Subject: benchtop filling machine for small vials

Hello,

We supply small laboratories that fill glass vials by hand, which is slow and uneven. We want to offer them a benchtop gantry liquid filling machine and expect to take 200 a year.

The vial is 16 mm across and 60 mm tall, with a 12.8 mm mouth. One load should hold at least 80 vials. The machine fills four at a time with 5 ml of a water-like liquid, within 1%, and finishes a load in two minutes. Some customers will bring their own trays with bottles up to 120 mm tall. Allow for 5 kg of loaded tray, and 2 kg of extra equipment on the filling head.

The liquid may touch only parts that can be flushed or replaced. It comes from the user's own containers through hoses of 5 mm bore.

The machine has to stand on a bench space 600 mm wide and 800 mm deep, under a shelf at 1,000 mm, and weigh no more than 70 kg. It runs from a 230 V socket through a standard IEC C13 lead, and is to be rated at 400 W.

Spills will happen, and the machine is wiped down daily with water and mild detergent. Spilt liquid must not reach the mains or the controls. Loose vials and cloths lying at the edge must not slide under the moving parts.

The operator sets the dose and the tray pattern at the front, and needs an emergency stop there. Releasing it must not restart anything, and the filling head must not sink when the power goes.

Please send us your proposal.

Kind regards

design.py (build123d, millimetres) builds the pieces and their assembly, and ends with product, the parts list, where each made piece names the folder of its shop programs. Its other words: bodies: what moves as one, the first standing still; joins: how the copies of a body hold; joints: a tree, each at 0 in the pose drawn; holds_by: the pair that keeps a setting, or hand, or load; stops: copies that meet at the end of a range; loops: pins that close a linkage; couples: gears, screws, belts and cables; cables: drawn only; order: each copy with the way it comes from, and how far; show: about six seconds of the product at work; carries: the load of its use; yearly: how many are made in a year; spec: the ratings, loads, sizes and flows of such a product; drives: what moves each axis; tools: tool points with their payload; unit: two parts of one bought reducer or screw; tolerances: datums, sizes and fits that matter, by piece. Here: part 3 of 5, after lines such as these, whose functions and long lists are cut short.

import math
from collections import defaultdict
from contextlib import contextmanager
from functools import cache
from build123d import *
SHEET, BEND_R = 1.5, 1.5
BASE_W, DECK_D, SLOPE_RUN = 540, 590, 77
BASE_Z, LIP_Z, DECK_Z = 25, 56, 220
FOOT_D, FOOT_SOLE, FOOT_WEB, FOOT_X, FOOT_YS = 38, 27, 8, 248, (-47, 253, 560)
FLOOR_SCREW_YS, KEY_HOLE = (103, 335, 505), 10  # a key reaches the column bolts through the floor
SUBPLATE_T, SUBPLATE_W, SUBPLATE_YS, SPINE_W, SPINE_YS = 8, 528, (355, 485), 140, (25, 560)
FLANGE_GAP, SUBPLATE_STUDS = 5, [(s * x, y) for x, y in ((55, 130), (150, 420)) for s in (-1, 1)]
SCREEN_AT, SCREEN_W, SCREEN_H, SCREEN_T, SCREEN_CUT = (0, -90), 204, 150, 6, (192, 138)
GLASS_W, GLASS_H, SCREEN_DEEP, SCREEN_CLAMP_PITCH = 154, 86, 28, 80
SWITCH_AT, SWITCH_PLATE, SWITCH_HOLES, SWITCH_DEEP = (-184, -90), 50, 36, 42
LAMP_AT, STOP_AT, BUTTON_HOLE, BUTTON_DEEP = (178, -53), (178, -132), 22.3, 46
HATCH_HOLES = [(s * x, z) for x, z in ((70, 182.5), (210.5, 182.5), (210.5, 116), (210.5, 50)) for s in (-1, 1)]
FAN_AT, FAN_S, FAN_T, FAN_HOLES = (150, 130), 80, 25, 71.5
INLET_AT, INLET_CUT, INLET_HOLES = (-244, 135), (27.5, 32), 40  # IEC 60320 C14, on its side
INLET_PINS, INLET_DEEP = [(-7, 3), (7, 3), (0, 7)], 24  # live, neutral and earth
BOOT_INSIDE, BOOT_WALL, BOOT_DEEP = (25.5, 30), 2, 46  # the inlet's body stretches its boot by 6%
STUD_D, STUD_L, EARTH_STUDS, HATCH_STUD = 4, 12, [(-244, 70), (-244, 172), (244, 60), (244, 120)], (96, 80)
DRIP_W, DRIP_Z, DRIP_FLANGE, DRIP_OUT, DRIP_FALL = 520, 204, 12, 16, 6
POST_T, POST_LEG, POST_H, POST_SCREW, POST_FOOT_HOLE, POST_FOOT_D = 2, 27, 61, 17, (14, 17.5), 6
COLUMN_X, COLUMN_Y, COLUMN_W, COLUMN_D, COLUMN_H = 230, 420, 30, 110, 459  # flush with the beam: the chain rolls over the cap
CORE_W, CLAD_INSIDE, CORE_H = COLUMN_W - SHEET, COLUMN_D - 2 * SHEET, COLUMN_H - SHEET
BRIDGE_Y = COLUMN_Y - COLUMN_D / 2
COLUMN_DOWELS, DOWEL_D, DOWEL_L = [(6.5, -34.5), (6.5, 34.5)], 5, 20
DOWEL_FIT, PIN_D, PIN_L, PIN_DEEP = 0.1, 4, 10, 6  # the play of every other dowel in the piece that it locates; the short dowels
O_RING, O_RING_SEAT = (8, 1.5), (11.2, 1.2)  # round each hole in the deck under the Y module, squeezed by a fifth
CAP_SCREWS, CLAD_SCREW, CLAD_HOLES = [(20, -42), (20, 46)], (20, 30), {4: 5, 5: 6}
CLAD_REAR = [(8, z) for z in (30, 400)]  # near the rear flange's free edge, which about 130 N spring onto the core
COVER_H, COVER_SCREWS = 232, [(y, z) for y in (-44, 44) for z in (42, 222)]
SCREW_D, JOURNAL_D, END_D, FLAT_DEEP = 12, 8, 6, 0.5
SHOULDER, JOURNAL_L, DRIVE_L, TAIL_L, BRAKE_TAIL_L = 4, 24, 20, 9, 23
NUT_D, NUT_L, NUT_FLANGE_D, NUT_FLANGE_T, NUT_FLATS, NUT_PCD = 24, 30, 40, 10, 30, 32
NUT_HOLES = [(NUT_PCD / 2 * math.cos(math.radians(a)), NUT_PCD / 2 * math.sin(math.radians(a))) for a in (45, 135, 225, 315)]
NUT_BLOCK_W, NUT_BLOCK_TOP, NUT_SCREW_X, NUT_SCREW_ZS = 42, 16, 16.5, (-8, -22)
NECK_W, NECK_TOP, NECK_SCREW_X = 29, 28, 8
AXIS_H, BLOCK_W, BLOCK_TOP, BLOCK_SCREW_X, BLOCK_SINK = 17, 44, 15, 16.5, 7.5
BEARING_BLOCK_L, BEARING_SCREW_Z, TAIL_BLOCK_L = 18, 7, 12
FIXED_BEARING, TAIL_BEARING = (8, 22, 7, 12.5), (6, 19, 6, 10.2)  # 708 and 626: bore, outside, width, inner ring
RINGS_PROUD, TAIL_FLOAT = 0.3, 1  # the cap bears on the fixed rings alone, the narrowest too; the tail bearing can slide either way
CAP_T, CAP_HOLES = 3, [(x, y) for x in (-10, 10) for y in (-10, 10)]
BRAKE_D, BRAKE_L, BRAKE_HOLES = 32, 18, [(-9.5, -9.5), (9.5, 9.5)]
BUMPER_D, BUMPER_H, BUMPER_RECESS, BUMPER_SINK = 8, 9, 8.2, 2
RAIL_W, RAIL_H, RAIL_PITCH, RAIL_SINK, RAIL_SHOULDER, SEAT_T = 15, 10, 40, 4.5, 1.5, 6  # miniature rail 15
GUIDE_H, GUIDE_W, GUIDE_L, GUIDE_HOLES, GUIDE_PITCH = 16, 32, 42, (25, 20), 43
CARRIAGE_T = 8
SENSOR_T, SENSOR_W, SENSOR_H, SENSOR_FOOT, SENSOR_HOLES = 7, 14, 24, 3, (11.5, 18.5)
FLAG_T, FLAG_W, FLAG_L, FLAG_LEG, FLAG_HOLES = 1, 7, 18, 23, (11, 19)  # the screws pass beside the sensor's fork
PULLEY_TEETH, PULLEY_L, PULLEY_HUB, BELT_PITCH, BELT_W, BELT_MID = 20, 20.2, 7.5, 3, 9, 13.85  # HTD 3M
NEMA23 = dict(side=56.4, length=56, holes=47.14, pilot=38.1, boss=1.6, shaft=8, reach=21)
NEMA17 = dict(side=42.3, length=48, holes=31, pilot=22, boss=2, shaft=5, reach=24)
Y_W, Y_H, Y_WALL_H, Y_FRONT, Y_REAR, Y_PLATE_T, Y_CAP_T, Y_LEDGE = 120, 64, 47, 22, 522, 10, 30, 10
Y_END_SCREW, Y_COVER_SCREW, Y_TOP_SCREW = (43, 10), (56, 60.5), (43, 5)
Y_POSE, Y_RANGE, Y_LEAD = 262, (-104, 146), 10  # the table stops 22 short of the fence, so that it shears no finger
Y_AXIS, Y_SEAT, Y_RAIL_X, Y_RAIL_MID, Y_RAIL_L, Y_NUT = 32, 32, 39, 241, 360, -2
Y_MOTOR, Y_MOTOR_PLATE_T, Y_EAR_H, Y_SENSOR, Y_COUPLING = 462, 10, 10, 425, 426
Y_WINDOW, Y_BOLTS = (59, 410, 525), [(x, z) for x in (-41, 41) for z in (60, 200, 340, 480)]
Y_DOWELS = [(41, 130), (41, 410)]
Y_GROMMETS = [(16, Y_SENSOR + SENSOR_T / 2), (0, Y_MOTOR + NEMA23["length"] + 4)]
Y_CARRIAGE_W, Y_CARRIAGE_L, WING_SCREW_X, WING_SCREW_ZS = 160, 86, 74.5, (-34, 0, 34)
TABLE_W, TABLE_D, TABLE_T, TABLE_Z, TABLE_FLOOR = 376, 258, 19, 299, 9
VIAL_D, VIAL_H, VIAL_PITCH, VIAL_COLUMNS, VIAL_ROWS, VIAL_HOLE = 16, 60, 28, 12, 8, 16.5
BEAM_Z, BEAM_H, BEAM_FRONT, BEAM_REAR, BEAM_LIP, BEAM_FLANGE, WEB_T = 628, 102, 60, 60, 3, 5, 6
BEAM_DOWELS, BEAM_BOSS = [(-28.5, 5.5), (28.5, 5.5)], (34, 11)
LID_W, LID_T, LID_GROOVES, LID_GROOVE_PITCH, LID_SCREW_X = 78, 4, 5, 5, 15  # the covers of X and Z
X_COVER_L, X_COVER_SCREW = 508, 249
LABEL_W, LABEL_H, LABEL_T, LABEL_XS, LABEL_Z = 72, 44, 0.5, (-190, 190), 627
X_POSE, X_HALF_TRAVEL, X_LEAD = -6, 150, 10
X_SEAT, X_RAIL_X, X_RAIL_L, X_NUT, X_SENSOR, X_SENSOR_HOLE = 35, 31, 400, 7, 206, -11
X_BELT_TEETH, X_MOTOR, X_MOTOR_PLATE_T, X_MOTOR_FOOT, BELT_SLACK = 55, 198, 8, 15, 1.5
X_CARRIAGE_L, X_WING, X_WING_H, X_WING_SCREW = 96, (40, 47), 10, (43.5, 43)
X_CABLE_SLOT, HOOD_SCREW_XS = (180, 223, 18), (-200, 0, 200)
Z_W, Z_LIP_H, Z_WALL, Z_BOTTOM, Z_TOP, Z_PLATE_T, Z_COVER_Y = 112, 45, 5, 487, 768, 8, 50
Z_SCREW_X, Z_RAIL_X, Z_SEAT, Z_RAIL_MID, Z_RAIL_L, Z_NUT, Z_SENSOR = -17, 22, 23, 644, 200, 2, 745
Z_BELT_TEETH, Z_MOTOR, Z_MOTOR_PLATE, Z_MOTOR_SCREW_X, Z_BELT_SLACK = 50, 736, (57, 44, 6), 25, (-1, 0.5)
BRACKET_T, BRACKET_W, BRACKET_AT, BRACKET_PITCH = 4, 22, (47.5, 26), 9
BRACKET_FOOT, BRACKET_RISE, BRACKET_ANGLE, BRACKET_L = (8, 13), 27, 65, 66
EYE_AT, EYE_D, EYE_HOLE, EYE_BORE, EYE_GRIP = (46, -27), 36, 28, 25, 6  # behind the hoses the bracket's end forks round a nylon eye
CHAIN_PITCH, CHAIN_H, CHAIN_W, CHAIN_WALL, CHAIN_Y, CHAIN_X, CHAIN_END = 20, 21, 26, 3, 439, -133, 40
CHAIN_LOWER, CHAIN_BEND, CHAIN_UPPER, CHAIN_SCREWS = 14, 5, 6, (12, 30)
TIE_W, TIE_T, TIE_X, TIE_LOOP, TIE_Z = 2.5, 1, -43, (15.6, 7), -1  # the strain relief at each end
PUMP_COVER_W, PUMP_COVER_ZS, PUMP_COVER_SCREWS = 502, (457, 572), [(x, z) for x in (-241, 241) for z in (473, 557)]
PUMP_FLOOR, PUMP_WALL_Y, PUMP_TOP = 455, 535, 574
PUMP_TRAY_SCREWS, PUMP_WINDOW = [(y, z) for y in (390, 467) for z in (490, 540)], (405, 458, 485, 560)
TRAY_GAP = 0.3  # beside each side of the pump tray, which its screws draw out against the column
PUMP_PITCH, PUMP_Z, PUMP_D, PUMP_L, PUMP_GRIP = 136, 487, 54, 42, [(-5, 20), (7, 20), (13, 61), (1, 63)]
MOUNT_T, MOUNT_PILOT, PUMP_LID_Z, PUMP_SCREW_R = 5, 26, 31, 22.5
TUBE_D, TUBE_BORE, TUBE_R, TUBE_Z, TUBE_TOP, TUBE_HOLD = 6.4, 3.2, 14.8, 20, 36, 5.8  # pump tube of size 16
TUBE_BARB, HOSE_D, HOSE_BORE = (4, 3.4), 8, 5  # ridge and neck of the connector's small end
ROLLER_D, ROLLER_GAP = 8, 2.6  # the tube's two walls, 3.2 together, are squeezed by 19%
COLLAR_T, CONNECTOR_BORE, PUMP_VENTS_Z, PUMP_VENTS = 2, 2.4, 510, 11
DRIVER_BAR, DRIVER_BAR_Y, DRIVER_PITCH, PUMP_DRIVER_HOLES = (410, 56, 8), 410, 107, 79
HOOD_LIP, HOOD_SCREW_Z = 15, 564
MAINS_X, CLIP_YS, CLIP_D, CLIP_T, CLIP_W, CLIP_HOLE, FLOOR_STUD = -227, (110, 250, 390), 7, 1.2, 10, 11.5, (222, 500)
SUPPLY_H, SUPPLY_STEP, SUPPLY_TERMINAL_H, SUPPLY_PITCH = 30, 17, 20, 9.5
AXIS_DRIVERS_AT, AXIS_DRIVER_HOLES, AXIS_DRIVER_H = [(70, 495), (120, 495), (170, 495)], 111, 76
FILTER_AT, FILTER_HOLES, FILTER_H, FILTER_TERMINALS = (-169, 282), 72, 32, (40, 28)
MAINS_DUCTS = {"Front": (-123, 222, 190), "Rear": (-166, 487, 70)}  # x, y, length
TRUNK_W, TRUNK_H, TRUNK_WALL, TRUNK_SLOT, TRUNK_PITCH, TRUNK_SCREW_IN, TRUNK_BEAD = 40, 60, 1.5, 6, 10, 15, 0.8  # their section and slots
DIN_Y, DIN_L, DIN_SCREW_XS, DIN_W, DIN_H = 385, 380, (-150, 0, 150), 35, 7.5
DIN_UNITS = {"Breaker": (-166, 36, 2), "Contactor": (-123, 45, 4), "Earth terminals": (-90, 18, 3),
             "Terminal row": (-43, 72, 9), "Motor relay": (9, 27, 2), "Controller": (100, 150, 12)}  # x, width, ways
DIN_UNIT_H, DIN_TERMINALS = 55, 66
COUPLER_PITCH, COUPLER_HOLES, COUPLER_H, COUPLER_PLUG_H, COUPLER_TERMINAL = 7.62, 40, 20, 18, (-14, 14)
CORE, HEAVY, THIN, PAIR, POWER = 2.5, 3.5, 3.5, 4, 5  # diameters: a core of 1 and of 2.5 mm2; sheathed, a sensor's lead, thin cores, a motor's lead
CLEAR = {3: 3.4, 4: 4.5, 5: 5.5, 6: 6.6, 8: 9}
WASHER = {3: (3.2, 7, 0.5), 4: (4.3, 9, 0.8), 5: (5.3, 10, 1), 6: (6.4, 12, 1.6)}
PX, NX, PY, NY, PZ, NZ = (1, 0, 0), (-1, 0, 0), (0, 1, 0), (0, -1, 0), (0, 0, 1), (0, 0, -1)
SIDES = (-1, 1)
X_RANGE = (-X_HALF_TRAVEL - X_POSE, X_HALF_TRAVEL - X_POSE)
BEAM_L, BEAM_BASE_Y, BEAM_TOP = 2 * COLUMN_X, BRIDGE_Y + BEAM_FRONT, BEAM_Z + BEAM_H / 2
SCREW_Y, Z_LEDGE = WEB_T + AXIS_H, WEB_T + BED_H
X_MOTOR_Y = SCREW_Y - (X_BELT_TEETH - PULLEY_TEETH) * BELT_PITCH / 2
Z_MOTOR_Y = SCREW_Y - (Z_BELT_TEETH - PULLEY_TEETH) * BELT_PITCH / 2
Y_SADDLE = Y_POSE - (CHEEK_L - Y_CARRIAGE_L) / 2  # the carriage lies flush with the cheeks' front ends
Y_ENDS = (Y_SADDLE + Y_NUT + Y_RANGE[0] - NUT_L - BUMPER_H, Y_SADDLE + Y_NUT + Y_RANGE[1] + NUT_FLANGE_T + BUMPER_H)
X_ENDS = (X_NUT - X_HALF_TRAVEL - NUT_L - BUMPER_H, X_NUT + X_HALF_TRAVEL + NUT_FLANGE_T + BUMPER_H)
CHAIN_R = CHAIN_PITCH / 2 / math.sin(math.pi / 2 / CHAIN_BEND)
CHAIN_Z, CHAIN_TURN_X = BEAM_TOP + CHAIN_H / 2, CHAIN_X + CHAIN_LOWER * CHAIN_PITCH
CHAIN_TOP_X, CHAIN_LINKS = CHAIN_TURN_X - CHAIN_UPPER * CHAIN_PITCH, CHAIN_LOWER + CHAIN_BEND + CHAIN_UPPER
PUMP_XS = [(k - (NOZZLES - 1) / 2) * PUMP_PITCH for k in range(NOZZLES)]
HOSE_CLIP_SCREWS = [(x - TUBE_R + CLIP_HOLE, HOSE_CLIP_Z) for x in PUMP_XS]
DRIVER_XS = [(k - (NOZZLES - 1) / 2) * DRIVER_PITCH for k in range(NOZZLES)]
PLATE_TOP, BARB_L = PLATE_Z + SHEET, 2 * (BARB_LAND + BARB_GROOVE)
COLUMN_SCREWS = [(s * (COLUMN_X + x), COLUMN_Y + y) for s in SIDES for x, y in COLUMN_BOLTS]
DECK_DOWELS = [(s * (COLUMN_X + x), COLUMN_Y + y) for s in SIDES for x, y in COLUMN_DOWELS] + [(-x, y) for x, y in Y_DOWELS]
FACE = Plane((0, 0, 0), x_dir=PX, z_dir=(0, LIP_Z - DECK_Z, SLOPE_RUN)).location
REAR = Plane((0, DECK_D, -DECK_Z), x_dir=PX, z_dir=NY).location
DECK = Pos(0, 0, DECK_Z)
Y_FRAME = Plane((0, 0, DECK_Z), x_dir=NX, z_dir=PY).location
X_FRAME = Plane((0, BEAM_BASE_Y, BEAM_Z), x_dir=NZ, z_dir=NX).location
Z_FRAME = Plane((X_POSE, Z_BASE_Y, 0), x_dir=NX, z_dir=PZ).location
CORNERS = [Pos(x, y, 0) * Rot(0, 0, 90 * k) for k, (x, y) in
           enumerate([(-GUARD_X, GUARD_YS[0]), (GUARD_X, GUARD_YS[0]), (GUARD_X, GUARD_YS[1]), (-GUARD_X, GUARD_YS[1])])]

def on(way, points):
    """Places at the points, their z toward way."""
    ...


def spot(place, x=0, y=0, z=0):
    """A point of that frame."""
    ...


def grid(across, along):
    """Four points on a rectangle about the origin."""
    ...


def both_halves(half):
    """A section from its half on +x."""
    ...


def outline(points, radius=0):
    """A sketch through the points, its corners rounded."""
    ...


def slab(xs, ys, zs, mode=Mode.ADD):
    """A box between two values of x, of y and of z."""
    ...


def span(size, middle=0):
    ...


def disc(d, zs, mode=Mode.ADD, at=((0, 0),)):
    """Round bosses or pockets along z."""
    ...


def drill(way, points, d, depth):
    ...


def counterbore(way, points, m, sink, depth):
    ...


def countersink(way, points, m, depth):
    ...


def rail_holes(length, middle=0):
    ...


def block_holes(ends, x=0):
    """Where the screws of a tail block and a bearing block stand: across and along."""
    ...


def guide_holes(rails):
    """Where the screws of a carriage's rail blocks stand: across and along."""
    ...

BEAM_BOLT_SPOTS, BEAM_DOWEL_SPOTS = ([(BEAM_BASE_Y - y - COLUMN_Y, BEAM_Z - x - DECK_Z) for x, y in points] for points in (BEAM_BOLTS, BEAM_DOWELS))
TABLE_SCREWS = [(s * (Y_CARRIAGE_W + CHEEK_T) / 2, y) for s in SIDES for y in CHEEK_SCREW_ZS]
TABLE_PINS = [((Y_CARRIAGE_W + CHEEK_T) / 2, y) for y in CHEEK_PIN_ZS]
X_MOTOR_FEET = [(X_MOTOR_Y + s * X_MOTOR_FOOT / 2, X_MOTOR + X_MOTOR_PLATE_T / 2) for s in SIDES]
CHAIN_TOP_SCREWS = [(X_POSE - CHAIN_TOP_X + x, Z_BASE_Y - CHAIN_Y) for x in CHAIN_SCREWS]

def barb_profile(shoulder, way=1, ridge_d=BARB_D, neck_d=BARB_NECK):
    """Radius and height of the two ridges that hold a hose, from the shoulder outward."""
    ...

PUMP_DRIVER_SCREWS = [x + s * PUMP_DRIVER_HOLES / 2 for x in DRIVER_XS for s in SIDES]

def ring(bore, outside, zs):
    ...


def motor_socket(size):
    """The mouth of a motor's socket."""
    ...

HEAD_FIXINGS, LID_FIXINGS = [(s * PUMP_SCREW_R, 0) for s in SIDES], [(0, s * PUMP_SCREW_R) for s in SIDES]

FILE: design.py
def make_pump_head():
    """The casing, whose bore is the tube's bed. Bed and ways are open toward the lid, and each way ends in a slot that grips the tube."""
    way = (TUBE_Z - TUBE_D / 2 - 0.2, PUMP_LID_Z)
    with BuildPart() as head:
        disc(PUMP_D, (MOUNT_T, PUMP_LID_Z))
        disc(2 * TUBE_R + TUBE_D, (TUBE_Z - 10.1, PUMP_LID_Z), Mode.SUBTRACT)
        disc(MOUNT_PILOT + 0.05, (MOUNT_T, TUBE_Z), Mode.SUBTRACT)
        for s in SIDES:
            slab(span(TUBE_D, s * TUBE_R), (0, TUBE_R + 1), way, Mode.SUBTRACT)
            slab(span(TUBE_HOLD, s * TUBE_R), (0, PUMP_D / 2), way, Mode.SUBTRACT)
        counterbore(PZ, [(x, y, PUMP_LID_Z) for x, y in HEAD_FIXINGS], 3, 5.5, PUMP_LID_Z - MOUNT_T)
        drill(PZ, [(x, y, PUMP_LID_Z) for x, y in LID_FIXINGS], 3, 8)
    return head.part


def make_pump_lid():
    """Comes off by its grip, without tools, for a change of tube."""
    with BuildPart() as cover:
        disc(PUMP_D, (PUMP_LID_Z, PUMP_L))
        fillet(cover.edges().sort_by(Axis.Z)[-1], 1.5)
        extrude(Plane.XY.offset(PUMP_L - 2) * outline(PUMP_GRIP, 1.5), -3)
        disc(9, (TUBE_Z + 10.3, PUMP_LID_Z))  # a boss keeps the rotor on its shaft, and two tongues the tube in its ways
        for s in SIDES:
            slab(span(TUBE_HOLD - 0.4, s * TUBE_R), (TUBE_R, TUBE_R + 5), (TUBE_Z + TUBE_D / 2, PUMP_LID_Z))
        drill(PZ, [(x, y, PUMP_L) for x, y in LID_FIXINGS], CLEAR[3], PUMP_L - PUMP_LID_Z)
    return cover.part


def make_thumb_screw():
    """DIN 653, M3 x 16; the knurl is left plain."""
    with BuildPart() as screw:
        disc(12, (0, 2.5))
        chamfer(screw.edges().filter_by(GeomType.CIRCLE), 0.3)
        disc(3, (-16, 0))
    return screw.part


def make_pump_rotor():
    """Three rollers between two discs, on a hub with a flat; one at least always pinches the tube."""
    shaft, orbit = NEMA17["shaft"], TUBE_R + TUBE_D / 2 - ROLLER_GAP - ROLLER_D / 2
    with BuildPart() as rotor:
        for z in (TUBE_Z - 8.5, TUBE_Z + 8.5):
            disc(28, span(3, z))
        disc(9, span(20, TUBE_Z))
        disc(ROLLER_D, span(14, TUBE_Z), at=[(orbit * math.cos(math.radians(a)), orbit * math.sin(math.radians(a))) for a in (30, 150, 270)])
        disc(shaft, span(20, TUBE_Z), Mode.SUBTRACT)
        slab((shaft / 2 - FLAT_DEEP, shaft / 2 + 0.5), span(3.6), span(20, TUBE_Z))
    return rotor.part


def make_pump_tube():
    """A plain U. The rollers pinch it shut against its bed; it is drawn round."""
    with BuildPart() as tube:
        with BuildLine():
            Line((TUBE_R, TUBE_TOP), (TUBE_R, 0))
            ThreePointArc((TUBE_R, 0), (0, -TUBE_R), (-TUBE_R, 0))
            Line((-TUBE_R, 0), (-TUBE_R, TUBE_TOP))
        with BuildSketch(Plane((TUBE_R, TUBE_TOP, 0), z_dir=NY)):
            Circle(TUBE_D / 2)
            Circle(TUBE_BORE / 2, mode=Mode.SUBTRACT)
        sweep()
    return tube.part


def make_hose_connector():
    """Joins the pump's tube to the wider hose. Origin: under its collar."""
    r, bore = HOSE_D / 2, CONNECTOR_BORE / 2
    with BuildPart() as connector:
        revolve(Plane.XZ * outline([(bore, -BARB_L), *barb_profile(0, -1, *TUBE_BARB)[::-1], (r, 0), (r, COLLAR_T), *barb_profile(COLLAR_T), (bore, COLLAR_T + BARB_L)]), Axis.Z)
    return connector.part


def make_vial():
    r, h = VIAL_D / 2, VIAL_H
    with BuildPart() as vial:
        revolve(Plane.XZ * outline([(0, 0), (r - 1, 0), (r, 1), (r, h - 9), (r - 0.7, h - 8), (r - 0.7, h - 3), (r, h - 2.5), (r, h),
                                    (r - 1.6, h), (r - 1.6, h - 8), (r - 0.8, h - 9.5), (r - 0.8, 1.2), (0, 1.2)]), Axis.Z)
    return vial.part


def make_screen():
    """Bezel and case; the bezel seats on z = 0."""
    with BuildPart() as screen:
        with BuildSketch():
            RectangleRounded(SCREEN_W, SCREEN_H, 6)
        extrude(amount=SCREEN_T)
        fillet(screen.edges().group_by(Axis.Z)[-1], 1.5)
        with BuildSketch():
            RectangleRounded(SCREEN_CUT[0] - 1, SCREEN_CUT[1] - 1, 2)
        extrude(amount=-SCREEN_DEEP)
        slab(span(GLASS_W), span(GLASS_H), (SCREEN_T - 2, SCREEN_T), Mode.SUBTRACT)
        for x, y in grid(SCREEN_CUT[0] - 1, SCREEN_CLAMP_PITCH):
            slab(span(6, x), span(10, y), (-16, -12), Mode.SUBTRACT)
    return screen.part


def make_screen_glass():
    with BuildPart() as glass:
        slab(span(GLASS_W), span(GLASS_H), (SCREEN_T - 2, SCREEN_T - 0.8))
    return glass.part


def make_screen_clamp():
    """Hooks into the case's side; its screw presses on the panel. Origin: on the case's side."""
    with BuildPart() as clamp:
        slab((-3, 9), span(10), (-16, -12))
        disc(4, (-22, -SHEET), at=[(5.5, 0)])
    return clamp.part


def make_switch_plate():
    """The main switch's plate and padlock collar."""
    with BuildPart() as plate:
        with BuildSketch():
            RectangleRounded(SWITCH_PLATE, SWITCH_PLATE, 3)
        extrude(amount=10)
        fillet(plate.edges().group_by(Axis.Z)[-1], 1.5)
        disc(SWITCH_PLATE - 0.4, (10, 24))
        disc(SWITCH_PLATE - 5.6, (12, 24), Mode.SUBTRACT)
        disc(10.1, (0, 12), Mode.SUBTRACT)
        for x, y in grid(SWITCH_PLATE, 22):  # latch windows in the frame's sides
            slab(span(2, x), span(4, y), (2, 4), Mode.SUBTRACT)
        slab(span(12), (-SWITCH_PLATE / 2, 4 - SWITCH_PLATE / 2), (15, 20), Mode.SUBTRACT)  # the padlock's way through the collar
        drill(NZ, [(x, y, 0) for x, y in grid(SWITCH_HOLES, SWITCH_HOLES)], 4, 8.5)
    return plate.part

def make_switch_knob():
    with BuildPart() as knob:
        disc(SWITCH_PLATE - 6, (12, 25))
        disc(SWITCH_PLATE - 10, (19, 25), Mode.SUBTRACT)
        extrude(Plane.XY.offset(19) * outline([(-2.5, -20), (2.5, -20), (5.5, 0), (4, 20), (-4, 20), (-5.5, 0)], 2), 15)
        disc(6, (31, 34), Mode.SUBTRACT)  # the well of its screw
        disc(6, (12, 19), Mode.SUBTRACT, [(-11, y) for y in span(24)])  # padlock holes
        disc(10, (0, 12))
        disc(6, (-12, 0))
    return knob.part


def make_switch_body():
    with BuildPart() as body:
        slab(span(46), span(46), (-SHEET - 5, -SHEET))
        disc(40, (-SWITCH_DEEP, -SHEET))
        disc(6.1, (-13, -SHEET), Mode.SUBTRACT)
        disc(CLEAR[4], (-SHEET - 5, -SHEET), Mode.SUBTRACT, grid(SWITCH_HOLES, SWITCH_HOLES))
        disc(6, (-SWITCH_DEEP, 2 - SWITCH_DEEP), Mode.SUBTRACT, grid(18, 18))
    return body.part


def button_barrel():
    """What a 22 mm device has behind the panel: its thread and terminals."""
    disc(22, (-16, 0))
    disc(20, (-BUTTON_DEEP, -16))
    disc(4, (-BUTTON_DEEP, 2 - BUTTON_DEEP), Mode.SUBTRACT, [(-5, 0), (5, 0)])


def make_lamp():
    with BuildPart() as lamp:
        disc(30, (0, 14))
        fillet(lamp.edges().sort_by(Axis.Z)[-1], 2.5)
        add(ring(29, 31, (4.5, 5.1)), mode=Mode.SUBTRACT)  # the seam between collar and lens
        add(ring(6, 8, (13.4, 14)), mode=Mode.SUBTRACT)
        with Locations((0, 0, 14)), PolarLocations(8.5, 12):  # the lens's flutes
            Box(5, 1.2, 1.2, mode=Mode.SUBTRACT)
        button_barrel()
    return lamp.part


def make_stop_body():
    with BuildPart() as body:
        disc(29.5, (0, 11))
        fillet(body.edges().sort_by(Axis.Z)[-1], 1.2)
        button_barrel()
        disc(18.2, (-2, 11), Mode.SUBTRACT)
    return body.part


def make_stop_head():
    with BuildPart() as head:
        disc(38, (19, 31))
        fillet(head.edges().sort_by(Axis.Z)[-1], 4)
        disc(28, (15, 19))
        disc(18, (3, 15))
        with BuildSketch(Plane.XY.offset(31)):
            for a in (0, 120, 240):
                SlotArc(CenterArc((0, 0), 10, a, 70, mode=Mode.PRIVATE), 1.4)
        extrude(amount=-0.6, mode=Mode.SUBTRACT)
    return head.part


def make_button_nut():
    with BuildPart() as nut:
        disc(29, (-6, 0))
        with PolarLocations(14.5, 8):
            Cylinder(1.5, 12, mode=Mode.SUBTRACT)
        disc(22, (-6, 0), Mode.SUBTRACT)
    return nut.part


def make_inlet():
    """IEC 60320 C14 with a fuse drawer; the flange seats on z = 0."""
    wide, high = INLET_CUT
    with BuildPart() as inlet:
        extrude(outline(both_halves([(15, -18), (25, -4), (25, 4), (15, 18)]), 2), 3)
        with BuildSketch():
            RectangleRounded(wide - 0.4, high - 0.4, 2)
        extrude(amount=-INLET_DEEP)
        extrude(Plane.XY.offset(3) * outline(both_halves([(12.3, -3.3), (12.3, 8.3), (7.3, 13.3)])), -16.5, mode=Mode.SUBTRACT)
        for x, y in INLET_PINS:
            slab(span(2, x), span(4, y), (-14, 1))
            slab(span(0.8, x), span(6.3, y), (-INLET_DEEP - 8, -INLET_DEEP))
        slab(span(23), span(7, -10), (2, 3), Mode.SUBTRACT)
        countersink(PZ, [(s * INLET_HOLES / 2, 0, 3) for s in SIDES], 3, 3)
    return inlet.part


def make_inlet_boot():
    """Is stretched over the inlet's body and shuts in its tabs and their receptacles; each core leaves by a tight hole."""
    wide, high = BOOT_INSIDE
    with BuildPart() as boot:
        with BuildSketch(Plane.XY.offset(SHEET)):
            RectangleRounded(wide + 2 * BOOT_WALL, high + 2 * BOOT_WALL, 2 + BOOT_WALL)
        extrude(amount=BOOT_DEEP - SHEET)
        with BuildSketch():
            RectangleRounded(wide, high, 2)
        extrude(amount=BOOT_DEEP - BOOT_WALL, mode=Mode.SUBTRACT)
        drill(PZ, flat(INLET_PINS, BOOT_DEEP), CORE, BOOT_WALL)
    return boot.part


def make_fan_frame():
    with BuildPart() as frame:
        with BuildSketch():
            RectangleRounded(FAN_S, FAN_S, 4)
            Circle(FAN_S / 2 - 1.8, mode=Mode.SUBTRACT)
            with Locations(*grid(FAN_HOLES, FAN_HOLES)):
                Circle(CLEAR[4] / 2, mode=Mode.SUBTRACT)
        extrude(amount=FAN_T)
        disc(35, (0, 3))
        disc(6, (3, 15))
        slab(span(FAN_S - 2), span(4), (0, 3))
        slab(span(4), span(FAN_S - 2), (0, 3))
    return frame.part


def make_fan_rotor():
    with BuildPart() as rotor:
        disc(35, (3.1, FAN_T - 1))
        with PolarLocations(26.5, 7), Locations(Pos(0, 0, 14) * Rot(50, 0, 0)):
            Box(20, 20, 1)
        disc(6.1, (3.1, 15.1), Mode.SUBTRACT)
    return rotor.part


def supply_terminal(supply, k):
    """L, N and earth come first, then minus and plus."""
    return supply["length"] / 2 - SUPPLY_STEP / 2, supply["width"] / 2 - 3 - (k + 0.5) * SUPPLY_PITCH, SUPPLY_TERMINAL_H


def make_supply(supply):
    end, side = supply["length"] / 2, supply["width"] / 2
    with BuildPart() as case:
        slab((-end, end), (-side, side), (0, SUPPLY_H))
        slab((end - SUPPLY_STEP, end), (-side, side), (SUPPLY_TERMINAL_H, SUPPLY_H), Mode.SUBTRACT)
        drill(PZ, [supply_terminal(supply, k) for k in range(supply["ends"])], 6, 1)
        with Locations((-SUPPLY_STEP / 2, 0, SUPPLY_H)), GridLocations(8, 0, int(end / 5), 1):
            Box(3, 1.4 * side, 2, mode=Mode.SUBTRACT)
        drill(NZ, [(x, y, 0) for x, y in grid(*supply["holes"])], supply["thread"], 5.5)
    return case.part


def make_axis_driver():
    """Stands on its edge; plugs for signals, supply and motor on top."""
    with BuildPart() as driver:
        slab(span(34), span(AXIS_DRIVER_HOLES + 9), (0, 4))
        slab(span(34), span(98), (0, AXIS_DRIVER_H - 10))
        for ys in ((-46, -14), (6, 46)):
            slab(span(14), ys, (0, AXIS_DRIVER_H))
        with Locations((-17, 0, 36)), GridLocations(0, 9, 1, 10):
            Box(14, 5, 62, mode=Mode.SUBTRACT)
        drill(NZ, [(0, s * AXIS_DRIVER_HOLES / 2, 0) for s in SIDES], CLEAR[4], 4)
    return driver.part


def make_pump_driver():
    with BuildPart() as driver:
        slab(span(PUMP_DRIVER_HOLES + 7), span(55), (0, 3))
        slab(span(PUMP_DRIVER_HOLES - 8), (-27.5, 14), (0, 20))
        for xs in ((-34, -6), (-2, 34)):
            slab(xs, (15, 26), (0, 16))
        drill(NZ, [(s * PUMP_DRIVER_HOLES / 2, 0, 0) for s in SIDES], CLEAR[3], 3)
    return driver.part


def make_filter():
    with BuildPart() as case:
        slab(span(FILTER_HOLES + 10), span(16), (0, 1.5))
        slab(span(58), span(46), (0, FILTER_H - 6))
        drill(NZ, [(s * FILTER_HOLES / 2, 0, 0) for s in SIDES], CLEAR[4], 1.5)
    return case.part


def make_filter_terminals():
    with BuildPart() as block:
        slab(span(52), span(40), (FILTER_H - 6, FILTER_H + 1))
        drill(PZ, [(x, y, FILTER_H + 1) for x, y in grid(*FILTER_TERMINALS)], 6, 1)
    return block.part


def make_coupler_socket(ways):
    """Screws to the plate; the plate's own cores go to its terminals. Origin: under the plug."""
    wide = ways * COUPLER_PITCH + 4
    with BuildPart() as socket:
        slab(span(COUPLER_HOLES + 10), span(12), (0, 3))
        slab(span(wide), (COUPLER_TERMINAL[0] - 5, 0), (0, COUPLER_TERMINAL[1]))
        slab(span(wide), span(14), (0, COUPLER_H))
        slab(span(8), (7, 7.6), (COUPLER_H - 4, COUPLER_H))  # the latch's catch
        extrude(Plane.XY.offset(COUPLER_H) * coupler_key(ways, 0.1), -12, mode=Mode.SUBTRACT)
        drill(NZ, [(x, 0, 0) for x in span(COUPLER_HOLES)], CLEAR[4], 3)
    return socket.part


def coupler_key(ways, play=0):
    """Two cut corners let the plug in one way only."""
    side, deep = ways * COUPLER_PITCH / 2 + play, 5 + play
    return outline(both_halves([(side, -deep), (side, deep - 3), (side - 3, deep)]))


def make_coupler_plug(ways):
    """Its shoulder seats on z = 0, and its latch hooks under the socket's catch."""
    with BuildPart() as plug:
        extrude(coupler_key(ways), -11)
        slab(span(ways * COUPLER_PITCH + 4), span(14), (0, COUPLER_PLUG_H))
        extrude(Plane.YZ * outline([(7, 14), (7, 11), (7.7, 11), (7.7, -4), (7.1, -4), (7.7, -7), (8.9, -7), (8.9, 14)]), 3, both=True)
    return plug.part


def make_mains_duct(name):
    """Slotted wiring duct along y, for mains and earth cores alone. A bead along each wall's top holds the lid."""
    length, side = MAINS_DUCTS[name][2], TRUNK_W / 2
    half = [(side, 0), (side, TRUNK_H - 3), (side + TRUNK_BEAD, TRUNK_H - 3), (side, TRUNK_H), (side - TRUNK_WALL, TRUNK_H), (side - TRUNK_WALL, TRUNK_WALL)]
    with BuildPart() as duct:
        extrude(Plane.XZ * outline(both_halves(half)), length / 2, both=True)
        with Locations((0, 0, TRUNK_PITCH + TRUNK_H / 2)), GridLocations(0, TRUNK_PITCH, 1, length // TRUNK_PITCH):
            Box(2 * TRUNK_W, TRUNK_SLOT, TRUNK_H, mode=Mode.SUBTRACT)
        drill(NZ, [(0, y, 0) for y in span(length - 2 * TRUNK_SCREW_IN)], CLEAR[4], TRUNK_WALL)
    return duct.part


def make_duct_lid(name):
    """Seats on z = 0, and hooks under the duct's beads."""
    hook, inside = TRUNK_W / 2 + 0.1, TRUNK_W / 2 + 0.1 + TRUNK_BEAD
    half = [(inside, 0), (inside, -3), (hook, -3), (hook, -4), (inside, -6), (inside + 1, -6), (inside + 1, TRUNK_WALL)]
    with BuildPart() as cover:
        extrude(Plane.XZ * outline(both_halves(half)), MAINS_DUCTS[name][2] / 2, both=True)
    return cover.part


def make_din_rail():
    """Top-hat rail EN 60715, 35 x 7.5."""
    half = [(13.5, 0), (13.5, DIN_H - 1), (DIN_W / 2, DIN_H - 1), (DIN_W / 2, DIN_H), (12.5, DIN_H), (12.5, 1)]
    with BuildPart() as rail:
        extrude(Plane.YZ * outline(both_halves(half)), DIN_L / 2, both=True)
        drill(NZ, [(x, 0, 0) for x in DIN_SCREW_XS], CLEAR[4], 1)
    return rail.part


def make_din_unit(name, nose=12):
    """A case that clips on the top-hat rail, with a row of terminals on each shoulder."""
    _, width, ways = DIN_UNITS[name]
    with BuildPart() as unit:
        slab(span(width), span(84), (DIN_H - 4, DIN_UNIT_H))
        slab(span(width), span(45), (DIN_UNIT_H - 1, DIN_UNIT_H + nose))
        slab(span(width), span(DIN_W - 1.2), (0, DIN_H), Mode.SUBTRACT)
        slab(span(width), span(DIN_W), (DIN_H - 1, DIN_H), Mode.SUBTRACT)
        with Locations((0, 0, DIN_UNIT_H)), GridLocations(width / ways, DIN_TERMINALS, ways, 2):
            Cylinder(2.5, 2, mode=Mode.SUBTRACT)
    return unit.part


# ---------------------------------------------------------------- where each copy stands, in the order of assembly
# Every screw on the slides and every set screw goes in with thread-locking compound

AT, BODIES, JOINS, STOPS, ORDER = defaultdict(list), defaultdict(list, frame=[]), [], [], []
BENCHES, HERE, TURNED, QUARTER, CLEAR_OF_ALL = [ORDER], Pos(), Rot(0, 180, 0), Rot(0, 0, 90), 700
CAP, BUTTON, SUNK, GRUB = "Cap screw", "Button screw", "Countersunk screw", "Set screw"
STANDARDS = {CAP: "ISO4762", BUTTON: "ISO7380", SUNK: "ISO10642", GRUB: "ISO4026"}


def heading(place, way):
    """A direction or move of that frame, in the product."""
    return [round(v, 3) + 0.0 for v in spot(place, *way) - place.position]


def stand(name, places, body="frame"):
    """Notes copies of a piece and gives their names."""
    names = [f"{name}-{len(AT[name]) + k + 1}" for k in range(len(places))]
    AT[name] += places
    BODIES[body] += names
    return names


def bring(names, frame=HERE, *moves, **how):
    """A step of the order: from a direction of the frame, or along moves that lead from the place outward."""
    if len(moves) == 1:
        how.update({"from": heading(frame, moves[0]), "travel": CLEAR_OF_ALL})
    elif moves:
        how["path"] = [heading(frame, move) for move in moves]
    BENCHES[-1].append({"put": names, **how})
    return names


def fit(name, places, *moves, body="frame", join=None):
    """Copies that come in from a direction of their own frames; those that come the same way share a step."""
    names, steps = stand(name, places, body), {}
    for copy, place in zip(names, places):
        steps.setdefault(str([heading(place, move) for move in moves]), (place, []))[1].append(copy)
        if join:
            JOINS.append([copy, *join])
    for place, copies in steps.values():
        bring(copies, place, *moves)
    return names


def screws(kind, size, frame, way, points, *moves, body="frame"):
    """Screws whose heads bear at the points and look toward way."""
    names = stand(f"{kind} {size}", [frame * place for place in on(way, points)], body)
    return bring(names, frame, *(moves or [way]))


def pressed(name, sheet, frame, way, points, *moves, body="frame"):
    names = stand(name, [frame * place for place in on(way, points)], body)
    JOINS.extend([copy, sheet, "press"] for copy in names)
    return bring(names, frame, *(moves or [way]))


@contextmanager
def aside(name, frame, *moves, **how):
    """What is built on a bench of its own and then brought in as one."""
    BENCHES.append([])
    yield
    steps = BENCHES.pop()
    BENCHES[-1].append({"group": name, "steps": steps})
    bring([f"@{name}"], frame, *moves, **how)


def flat(points, z=0):
    return [(x, y, z) for x, y in points]


def level(points, y):
    """Points given across and along, at that height of a module."""
    return [(x, y, z) for x, z in points]


INLET, HATCH = DECK * REAR * Pos(*INLET_AT) * QUARTER, DECK * REAR * Pos(0, 0, -SHEET)
FAN_PLACE, SHELL_EARTHS = HATCH * Pos(*FAN_AT, SHEET), [DECK * REAR * Pos(*at) for at in EARTH_STUDS]
HATCH_EARTH, FLOOR_EARTH = HATCH * Pos(*HATCH_STUD), Pos(*FLOOR_STUD, BASE_Z)
FENCE_FEET = [DECK * corner * Pos(*POST_FOOT_HOLE) for corner in CORNERS]


def fit_earth_lug(stud, *moves):
    for name, z in (("Earth lug", SHEET), ("Toothed washer", SHEET + 0.8), ("Nut M4", SHEET + 1.6)):
        fit(name, [stud * Pos(0, 0, z)], *moves)


def fit_shell():
    shell, = fit("Base shell", [DECK])
    rear, under = DECK * REAR, DECK_Z - SHEET
    for name, places in (("Clinch nut M4", [rear * Pos(x, z, SHEET) for x, z in HATCH_HOLES]), ("Clinch nut M3", [INLET * Pos(x, 0, SHEET) for x in span(INLET_HOLES)])):
        for copy in bring(stand(name, places), rear, (0, 0, 40), (0, -CLEAR_OF_ALL, 0)):
            JOINS.append([copy, shell, "press"])
    fit("Stud", SHELL_EARTHS, NZ, join=(shell, "press"))
    fit("Weld stud", on(NZ, flat(SUBPLATE_STUDS, under)), PZ, join=(shell, "weld"))  # by capacitor discharge: the deck stays whole
    fit("Fence stud", FENCE_FEET, PZ, join=(shell, "weld"))
    fit("Drip shield", [Pos(0, DECK_D, DRIP_Z)], PY, join=(shell, "weld"))
    for s, name in zip(SIDES, ("Left side", "Right side")):
        with aside(name, HERE, (s, 0, 0)):
            side, = fit(name, [Pos(s * BASE_W / 2, 0, 0)], join=(shell, "weld"))
            for nut, ys in (("Clinch nut M6", FOOT_YS), ("Clinch nut M4", FLOOR_SCREW_YS)):
                pressed(nut, side, HERE, PZ, [(s * FOOT_X, y, BASE_Z + 2 * SHEET) for y in ys])
    for name, (x, y) in zip(("Sensor grommet", "Motor grommet"), Y_GROMMETS):
        fit(name, [DECK * Pos(-x, y)], PZ, join=(shell, "snap"))
    with aside("Subplate", HERE, NZ):
        plate, = fit("Subplate", [Pos(0, 0, under - SUBPLATE_T)])
        pressed("Dowel", plate, HERE, PZ, flat(DECK_DOWELS, under - SUBPLATE_T))  # down to a flat anvil
    for name, z in (("Washer M5", 0), ("Nut M5", WASHER[5][2])):
        fit(name, on(NZ, flat(SUBPLATE_STUDS, under - SUBPLATE_T - z)), PZ)


def fit_controls():
    screen, switch, lamp, stop = (DECK * FACE * Pos(*at) for at in (SCREEN_AT, SWITCH_AT, LAMP_AT, STOP_AT))
    down = heading((DECK * FACE).inverse(), (0, 0, -CLEAR_OF_ALL))
    case, _ = bring(stand("Touchscreen", [screen]) + stand("Screen glass", [screen]), screen, PZ)
    for s in SIDES:
        clamps = stand("Screen clamp", [screen * Pos(s * (SCREEN_CUT[0] - 1) / 2, y) * Rot(0, 0, 90 - 90 * s) for y in span(SCREEN_CLAMP_PITCH)])
        for clamp in clamps:
            bring([clamp], screen, (8 * s, 0, 0), (0, 0, -80), down)
            JOINS.append([clamp, case, "clamp"])
    bring(stand("Switch plate", [switch]) + stand("Switch knob", [switch], "switch knob"), switch, PZ)
    fit("Switch body", [switch], (0, 0, -40), down)
    screws(CAP, "M4x14", switch, NZ, flat(grid(SWITCH_HOLES, SWITCH_HOLES), -SHEET - 5), (0, 0, -70), (70, 0, 0), down)
    fit("Status lamp", [lamp], PZ)
    bring(stand("Stop body", [stop]) + stand("Stop head", [stop], "stop head"), stop, PZ)
    fit("Button nut", [lamp * Pos(0, 0, -SHEET), stop * Pos(0, 0, -SHEET)], (0, 0, -60), (-50, 0, 0), down)
    inlet, = fit("Mains inlet", [INLET * TURNED], PZ)
    screws(SUNK, "M3x8", INLET, NZ, [(x, 0, -3) for x in span(INLET_HOLES)])
    for (x, _), stud in zip(EARTH_STUDS, SHELL_EARTHS):
        fit_earth_lug(stud, (0, 0, 20), (-math.copysign(60, x), 0, 0), (0, -CLEAR_OF_ALL, 0))
    boot, = bring(stand("Inlet boot", [INLET]), HERE, (0, -BOOT_DEEP, 0), (60, 0, 0), (0, 0, -CLEAR_OF_ALL))
    JOINS.append([boot, inlet, "press"])


def fit_rails(name, frame, xs, y, middle, length, body):
    fit(name, [frame * Pos(x, y, middle) for x in xs], PY, body=body)
    screws(CAP, "M3x10", frame, PY, [(x, y + RAIL_H - RAIL_SINK, z) for x in xs for z in rail_holes(length, middle)], body=body)


def fit_rail_blocks(frame, xs, y, pose, body):
    for s in (1, -1):
        fit("Rail block", [frame * Pos(x, y, pose + s * GUIDE_PITCH / 2) for x in xs], NZ, body=body)


def fit_bearing(name, place, way, body, turning):
    return bring(stand(f"{name} inner ring", [place], turning) + stand(f"{name} outer ring", [place], body), place, way)


def fit_pulley(name, place, shaft, body):
    with aside(f"{body} pulley", place, PZ):
        fit(name, [place], body=body)
        screws(GRUB, "M3x3", place, PX, [(shaft / 2 - FLAT_DEEP + 3, 0, PULLEY_HUB / 2)], body=body)
        screws(GRUB, "M3x3", place, PY, [(0, shaft / 2 + 3, PULLEY_HUB / 2)], body=body)


def fit_screw_set(axis, line, ends, nut_z, reach, body, mover):
    """Screw, nut, bearings and what drives or brakes it; line: a frame on the screw's axis. The nut block stays free on the nut."""
    turning, tail, fixed, nut = f"{axis} screw", *(line * Pos(0, 0, z) for z in (*ends, nut_z))
    name = axis.upper()
    with aside(f"{name} screw set", line, PY):
        _, ball_nut = bring(stand(f"{name} ball screw", [fixed], turning) + stand(f"{name} ball nut", [nut], mover))
        block, = fit("X nut block" if axis == "x" else "Nut block", [nut], NZ, body=mover)
        with aside(f"{name} fixed bearing", fixed, PZ):
            housing, = fit("Bearing block", [fixed], body=body)
            for k in range(2):
                fit_bearing("Fixed bearing", fixed * Pos(0, 0, SHOULDER + k * FIXED_BEARING[2]), PZ, body, turning)
            fit("Bearing cap", [fixed * Pos(0, 0, BEARING_BLOCK_L)], PZ, body=body)
            screws(CAP, "M3x8", fixed, PZ, flat(CAP_HOLES, BEARING_BLOCK_L + CAP_T), body=body)
            far, = fit("Bumper", [fixed * Pos(BLOCK_SCREW_X, 0, BUMPER_SINK)], NZ, body=body, join=(housing, "glue"))
        fit("Lock nut", [fixed * Pos(0, 0, BEARING_BLOCK_L)], PZ, body=turning)
        with aside(f"{name} tail", tail, NZ):
            housing, = fit("Tail block", [tail], body=body)
            near, = fit("Bumper", [tail * Pos(BLOCK_SCREW_X, 0, -BUMPER_SINK) * TURNED], NZ, body=body, join=(housing, "glue"))
        outside = tail * Pos(0, 0, -TAIL_BLOCK_L)
        fit_bearing("Tail bearing", outside * Pos(0, 0, TAIL_FLOAT), NZ, body, turning)
        fit("Shaft clip", [outside * Pos(0, 0, TAIL_FLOAT - 0.7)], PY, body=turning)
        if axis == "z":
            bring(stand("Brake", [outside], body) + stand("Brake disc", [outside], turning), outside, NZ)
            screws(CAP, "M3x25", outside, NZ, flat(BRAKE_HOLES, -BRAKE_L), body=body)
        if axis == "y":
            fit("Coupling", [line * Pos(0, 0, Y_COUPLING)], PZ, body=turning, join=("Y ball screw-1", "clamp"))
        else:
            fit_pulley("Screw pulley", fixed * Pos(0, 0, SHOULDER + JOURNAL_L), END_D, turning)
    screws(CAP, "M4x30", line, PY, level(block_holes(ends), BLOCK_TOP - BLOCK_SINK), body=body)
    STOPS.extend([{"joint": axis, "at": reach[0], "between": [block, near]}, {"joint": axis, "at": reach[1], "between": [ball_nut, far]}])


def fit_sensor(place, body):
    fit("Home sensor", [place], PY, body=body)
    screws(CAP, "M3x8", place, PY, [(0, SENSOR_FOOT, z) for z in SENSOR_HOLES], body=body)


def fit_carriage(name, place, rails, nut_x, nut_z, screw_x, flag, body, pins=()):
    with aside(name, place, PY):
        carriage, = fit(name, [place], body=body)
        if pins:
            pressed("Short dowel", carriage, place, PY, [(x, y - PIN_DEEP, z) for x, y, z in pins], body=body)
        fit("Home flag", [place * flag], PZ, body=body)
        screws(CAP, "M3x6", place * flag, PZ, [(-x, 0, FLAG_T) for x in FLAG_HOLES], body=body)
    screws(CAP, "M3x8", place, PY, level(guide_holes(rails), CARRIAGE_T - 3.5), body=body)
    screws(CAP, "M4x12", place, PY, [(nut_x + s * screw_x, CARRIAGE_T - 4.4, nut_z + z) for s in SIDES for z in NUT_SCREW_ZS], body=body)


def fix_nut(line, middle, nut_z, length, body):
    """Last of all, with both blocks in their bed and the carriage on its rails: the nut settles on the screw's line while the slide
    is run from end to end, and its screws are tightened at mid-stroke with a long ball-end driver, from beyond the carriage's end."""
    clear = length / 2 - nut_z + NUT_FLANGE_T + 1
    screws(CAP, "M4x20", line * Pos(0, 0, middle + nut_z), PZ, flat(NUT_HOLES, NUT_FLANGE_T), (0, 0, clear), (0, CLEAR_OF_ALL, 0), body=body)


def fit_motor(name, place, body, turning, turn=0):
    case, rotor = bring(stand(name, [place], body) + stand(f"{name} rotor", [place * Rot(0, 0, turn)], turning), place, NZ)
    fit("Motor plug", [place * motor_socket(NEMA23 if name == "Axis motor" else NEMA17)], (0, 0, 8), (0, -CLEAR_OF_ALL, 0), body=body, join=(case, "press"))
    return rotor


NEMA23_HOLES, NEMA17_HOLES = (grid(size["holes"], size["holes"]) for size in (NEMA23, NEMA17))
Y_LINE, X_LINE, Z_LINE = Y_FRAME * Pos(0, Y_AXIS), X_FRAME * Pos(0, SCREW_Y), Z_FRAME * Pos(Z_SCREW_X, SCREW_Y)
Y_MOTOR_AT, X_MOTOR_AT = Y_LINE * Pos(0, 0, Y_MOTOR) * TURNED, X_FRAME * Pos(0, X_MOTOR_Y, X_MOTOR)
Z_MOTOR_AT = Z_FRAME * Pos(Z_SCREW_X, Z_MOTOR_Y, Z_MOTOR)
Y_SENSOR_AT, Z_SENSOR_AT = Y_FRAME * Pos(Y_RAIL_X, Y_SEAT, Y_SENSOR), Z_FRAME * Pos(Z_RAIL_X, Z_SEAT, Z_SENSOR)
X_SENSOR_AT = X_FRAME * Pos(-X_RAIL_X, X_SEAT, -X_SENSOR) * TURNED
TABLE = Pos(0, Y_POSE, TABLE_Z)
BRACKET = Z_FRAME * Pos(*BRACKET_AT, Z_TOP + Z_PLATE_T) * Rot(0, 0, 180)
EYE = BRACKET * Pos(*EYE_AT, BRACKET_RISE + BRACKET_T)
PUMPS = [Plane((x, PUMP_WALL_Y, PUMP_Z), x_dir=NX, z_dir=PY).location for x in PUMP_XS]


def port(pump, side):
    """On the end of a pump's tube: -1 draws in and 1 delivers while the rotor turns forward."""
    return pump * on(PY, [(side * TUBE_R, TUBE_TOP, TUBE_Z)])[0]


def loop_belt(name, place, body):
    """The limp belt is wound round the screw's pulley while the motor is still out: its loop is twice as wide as a flange."""
    bring(stand(name, [place], body), in_place="wound")


def fit_y_module():
    frame, rails, wing = Y_FRAME, (-Y_RAIL_X, Y_RAIL_X), Y_FRAME * Pos(0, Y_SEAT + GUIDE_H, Y_SADDLE)
    with aside("Y module", HERE, PZ):
        fit("Y body", [frame * Pos(0, 0, Y_FRONT)])
        fit_rails("Y rail", frame, rails, Y_SEAT, Y_RAIL_MID, Y_RAIL_L, "frame")
        fit_screw_set("y", Y_LINE, Y_ENDS, Y_SADDLE + Y_NUT, Y_RANGE, "frame", "table")
        fit_rail_blocks(frame, rails, Y_SEAT, Y_SADDLE, "table")
        with aside("Y motor", frame, PZ):
            fit("Y motor plate", [Y_MOTOR_AT])
            rotor = fit_motor("Axis motor", Y_MOTOR_AT, "frame", "y screw")
            screws(CAP, "M5x12", Y_MOTOR_AT, NZ, flat(NEMA23_HOLES, -5))
        JOINS.append(["Coupling-1", rotor, "clamp"])
        screws(CAP, "M4x16", frame, PY, [(x, Y_SEAT + Y_EAR_H, Y_MOTOR - Y_MOTOR_PLATE_T / 2) for x in rails])
        fit_sensor(Y_SENSOR_AT, "frame")
        fit_carriage("Y carriage", wing, rails, 0, Y_NUT, NUT_SCREW_X, Pos(Y_RAIL_X, CARRIAGE_T / 2, Y_CARRIAGE_L / 2), "table")
        fix_nut(Y_LINE, Y_SADDLE, Y_NUT, Y_CARRIAGE_L, "table")
        ends = (("Y front plate", frame * Pos(0, 0, Y_FRONT) * TURNED, Y_PLATE_T, "M4x16", "M3x16"),
                ("Y rear cap", frame * Pos(0, 0, Y_REAR), Y_CAP_T, "M4x35", "M3x35"))
        for name, place, thick, size, _ in ends:
            fit(name, [place], PZ)
            screws(CAP, size, place, PZ, [(s * Y_END_SCREW[0], Y_END_SCREW[1], thick - 4.4) for s in SIDES])
        fit("Y cover", [frame * Pos(0, 0, Y_FRONT)], PY)
        screws(BUTTON, "M4x10", frame, PY, [(s * Y_TOP_SCREW[0], Y_H, Y_FRONT + Y_TOP_SCREW[1]) for s in SIDES])
        for _, place, thick, _, size in ends:
            screws(BUTTON, size, place, PZ, [(s * Y_COVER_SCREW[0], Y_COVER_SCREW[1], thick) for s in SIDES])
        fit("O-ring", [frame * place for place in on(NY, level(Y_BOLTS + Y_DOWELS, O_RING_SEAT[1] / 2))], PZ)  # kept in their seats by grease
    screws(CAP, "M6x20", frame, NY, level(Y_BOLTS, -SHEET - SUBPLATE_T))  # with thread sealant
    left, right = (wing * Pos(0, 0, Y_POSE - Y_SADDLE) * Rot(0, turn, 0) * Pos(Y_CARRIAGE_W / 2, 0, 0) for turn in (0, 180))
    fit("Cheek", [left], PX, body="table")
    with aside("Right cheek", right, PX):
        cheek, = fit("Cheek", [right], body="table")
        pressed("Short dowel", cheek, TABLE, PZ, flat(TABLE_PINS, -PIN_DEEP), body="table")
    screws(CAP, "M4x14", wing, PY, [(s * WING_SCREW_X, CARRIAGE_T, z) for s in SIDES for z in WING_SCREW_ZS], body="table")
    fit("Table", [TABLE], PZ, body="table")
    screws(CAP, "M5x12", TABLE, PZ, flat(TABLE_SCREWS, TABLE_FLOOR - 5.4), body="table")


def fit_x_module():
    frame, rails, drive_end = X_FRAME, (-X_RAIL_X, X_RAIL_X), X_ENDS[1] + SHOULDER + JOURNAL_L
    beam, = fit("Beam", [frame])
    for s in SIDES:
        pressed("Dowel", beam, frame, (0, 0, s), flat(BEAM_DOWELS, s * (BEAM_L - DOWEL_L) / 2))
    fit("Cable bush", [frame * on(PY, [(X_SENSOR_HOLE, WEB_T, -X_SENSOR - SENSOR_T / 2)])[0]], PZ, join=(beam, "snap"))
    fit_rails("X rail", frame, rails, X_SEAT, 0, X_RAIL_L, "frame")
    fit_screw_set("x", X_LINE, X_ENDS, X_NUT - X_POSE, X_RANGE[::-1], "frame", "carriage")
    fit_rail_blocks(frame, rails, X_SEAT, -X_POSE, "carriage")
    loop_belt("X belt", X_LINE * Pos(0, 0, drive_end + BELT_MID), "frame")
    with aside("X motor", frame, (0, 0, -PULLEY_L), (-5, 0, 0), (0, -CLEAR_OF_ALL, 0)):  # its pulley slides into the belt
        fit_motor("Axis motor", X_MOTOR_AT * QUARTER, "frame", "x rotor", 180 / PULLEY_TEETH - 90)
        fit_pulley("X motor pulley", frame * Pos(0, X_MOTOR_Y, drive_end) * Rot(0, 0, 180 / PULLEY_TEETH), NEMA23["shaft"], "x rotor")
        fit("X motor plate", [X_MOTOR_AT], PZ)
        screws(CAP, "M5x12", X_MOTOR_AT, NZ, flat(NEMA23_HOLES, -5))
    screws(CAP, "M4x16", frame, PX, [(BEAM_H / 2, y, z) for y, z in X_MOTOR_FEET])
    fit_sensor(X_SENSOR_AT, "frame")
    fit_carriage("X carriage", frame * Pos(0, X_SEAT + GUIDE_H, -X_POSE), rails, 0, X_NUT, NECK_SCREW_X,
                 Pos(-X_RAIL_X, CARRIAGE_T / 2, -X_CARRIAGE_L / 2) * TURNED, "carriage", [(s * X_WING_SCREW[0], CARRIAGE_T + X_WING_H, 0) for s in SIDES])
    fix_nut(X_LINE, -X_POSE, X_NUT, X_CARRIAGE_L, "carriage")

def fit_bridge():
    """The columns go on the beam's dowels on the bench; the bridge is then set on the deck's dowels as one."""
    frame, feet = X_FRAME, [Pos(s * COLUMN_X, COLUMN_Y, DECK_Z) for s in SIDES]
    with aside("Bridge", HERE, PZ):  # each foot on a film of silicone sealant round all its holes
        fit_x_module()
        for s, foot, name in zip(SIDES, feet, ("Left column", "Right column")):
            fit(name, [foot], (s, 0, 0))
            screws(CAP, "M6x35", foot, (s, 0, 0), [(s * (CORE_W - 6.5), y, z) for y, z in BEAM_BOLT_SPOTS])
    screws(CAP, "M8x25", DECK, NZ, flat(COLUMN_SCREWS, -SHEET - SUBPLATE_T))
    for s, foot, name in zip(SIDES, feet, ("Left cladding", "Right cladding")):
        outward, inward = (s, 0, 0), (-s, 0, 0)
        fit(name, [foot], outward)
        screws(BUTTON, "M4x8", foot, NY, [(s * CLAD_SCREW[0], -COLUMN_D / 2, CLAD_SCREW[1])])
        screws(BUTTON, "M4x8", foot, PY, [(s * x, COLUMN_D / 2, z) for x, z in CLAD_REAR])
        fit("Column cap", [foot * Pos(0, 0, CORE_H + SHEET / 2) * Rot(0, 90 - 90 * s, 0)], (0, 0, s))
        screws(BUTTON, "M3x6", foot, PZ, [(s * x, y, COLUMN_H) for x, y in CAP_SCREWS])
        fit("Duct cover", [foot * Plane((0, 0, 1), x_dir=(0, -s, 0), z_dir=inward).location], (0, 0, 20), (s * CLEAR_OF_ALL, 0, 0))
        screws(BUTTON, "M4x8", foot, inward, [(-s * SHEET, y, z) for y, z in COVER_SCREWS], (-20 * s, 0, 0), (0, 0, 20), (0, CLEAR_OF_ALL, 0))
    cover, = fit("X cover", [frame * Pos(0, BEAM_FRONT)], PY)
    screws(BUTTON, "M4x12", frame, PY, level(grid(2 * LID_SCREW_X, 2 * X_COVER_SCREW), BEAM_FRONT + LID_T))
    fit("Label plate", [Plane((x, BRIDGE_Y - LID_T, LABEL_Z), x_dir=PX, z_dir=NY).location for x in LABEL_XS], PZ, join=(cover, "glue"))


def fit_pumps():
    floor, hood = PUMP_FLOOR + SHEET, Pos(0, BEAM_BASE_Y + BEAM_REAR, PUMP_TOP)
    with aside("Pump tray", HERE, PY):
        tray, = fit("Pump tray", [Pos(0, PUMP_WALL_Y, PUMP_FLOOR)])
        pressed("Clinch nut M3", tray, HERE, NY, [(x, PUMP_WALL_Y - SHEET, HOOD_SCREW_Z) for x in HOOD_SCREW_XS])
        pressed("Clinch nut M4", tray, HERE, NY, level(HOSE_CLIP_SCREWS, PUMP_WALL_Y - SHEET))
        for k, place in enumerate(PUMPS, 1):
            fit_motor("Pump motor", place * Pos(0, 0, -SHEET) * QUARTER, "frame", f"pump {k}", -90)
            fit("Pump mount", [place], PZ)
            screws(SUNK, "M3x10", place, PZ, flat(NEMA17_HOLES, MOUNT_T))
            bring(stand("Pump head", [place]) + stand("Pump rotor", [place], f"pump {k}"), place, PZ)
            screws(CAP, "M3x25", place, PZ, flat(HEAD_FIXINGS, PUMP_LID_Z - 5.5))
            tube, = bring(stand("Pump tube", [place * Pos(0, 0, TUBE_Z)]), in_place="threaded")  # fed in from the open face as the rotor turns
            fit("Pump lid", [place], PZ)
            fit("Thumb screw", [place * Pos(x, y, PUMP_L) for x, y in LID_FIXINGS], PZ)
            fit("Hose connector", [port(place, s) for s in SIDES], PZ, join=(tube, "press"))
    for s in SIDES:
        screws(BUTTON, "M4x8", HERE, (-s, 0, 0), [(s * (COLUMN_X - TRAY_GAP - SHEET), y, z) for y, z in PUMP_TRAY_SCREWS], (-20 * s, 0, 0), (0, -CLEAR_OF_ALL, 0))
    with aside("Pump drivers", HERE, NY):
        bar = Pos(0, DRIVER_BAR_Y, floor + DRIVER_BAR[2])
        fit("Driver bar", [Pos(0, DRIVER_BAR_Y, floor)])
        fit("Pump driver", [bar * Pos(x, 0) for x in DRIVER_XS], PZ)
        screws(CAP, "M3x8", bar, PZ, [(x, 0, 3) for x in PUMP_DRIVER_SCREWS])
    under = [(x, DRIVER_BAR_Y, PUMP_FLOOR - 1.6) for x in DRIVER_XS]
    fit("Washer M6", [Pos(*point) for point in under], (0, 0, -30), (0, CLEAR_OF_ALL, 0))
    screws(CAP, "M6x10", HERE, NZ, under, (0, 0, -30), (0, CLEAR_OF_ALL, 0))
    fit("Hood", [hood], PY)
    screws(BUTTON, "M3x6", HERE, PY, [point for x in HOOD_SCREW_XS for point in
                                      ((x, BEAM_BASE_Y + BEAM_REAR + SHEET, BEAM_TOP - 4.5), (x, PUMP_WALL_Y + SHEET, HOOD_SCREW_Z))])
    fit("Pump cover", [Plane((0, BRIDGE_Y, PUMP_COVER_ZS[0]), x_dir=PX, z_dir=NY).location], PZ)
    screws(BUTTON, "M5x10", HERE, NY, level(PUMP_COVER_SCREWS, BRIDGE_Y - SHEET))


def chain_headings(x):
    """The direction of each link when the carriage has moved by x: along the beam, round an even bend and back."""
    start, swing = CHAIN_LOWER - 0.5, 180 / CHAIN_BEND
    for _ in range(30):  # the bend shifts and opens until the last link meets the moving end
        headings = [min(max((k - start) * swing, 0), 180) for k in range(CHAIN_LINKS)]
        reach, height = (CHAIN_PITCH * sum(f(math.radians(a)) for a in headings) for f in (math.cos, math.sin))
        start, swing = start + (CHAIN_TOP_X + x - CHAIN_X - reach) / (2 * CHAIN_PITCH), swing * height / (2 * CHAIN_R)
    return headings


def chain_bends(x):
    """How far each link is then bent against the one before."""
    headings = chain_headings(x)
    return {f"link {k}": after - before for k, (before, after) in enumerate(zip([0, *headings], headings), 1)}


def fit_chain():
    """Comes linked up, with both end fittings, and slides in from behind."""
    pivot, ends = Vector(CHAIN_X, CHAIN_Y, CHAIN_Z), []
    with aside("Cable chain", HERE, PY):
        ends += fit("Chain anchor", [Pos(pivot)])
        for k, angle in enumerate(chain_headings(0), 1):
            place = Pos(pivot) * Rot(0, -angle, 0)
            bring(stand("Chain link", [place], f"link {k}"), in_place="opened")  # its eyes spring over the pins of the one before
            pivot = spot(place, CHAIN_PITCH)
        ends += bring(stand("Chain end", [Pos(pivot)], "carriage"), in_place="opened")
    screws(CAP, "M4x10", Z_FRAME, PZ, flat(CHAIN_TOP_SCREWS, Z_TOP + Z_PLATE_T - 4), body="carriage")
    screws(BUTTON, "M4x8", HERE, PZ, [(CHAIN_X - x, CHAIN_Y, BEAM_TOP + CHAIN_WALL) for x in CHAIN_SCREWS])
    for fitting, x, z, body in zip(ends, (CHAIN_X, CHAIN_TOP_X), (CHAIN_Z, pivot.Z), ("frame", "carriage")):
        tie, = bring(stand("Chain tie", [Plane((x + TIE_X, CHAIN_Y, z + TIE_Z), x_dir=PY, z_dir=PX).location], body), in_place="tied")
        JOINS.append([tie, fitting, "tie"])
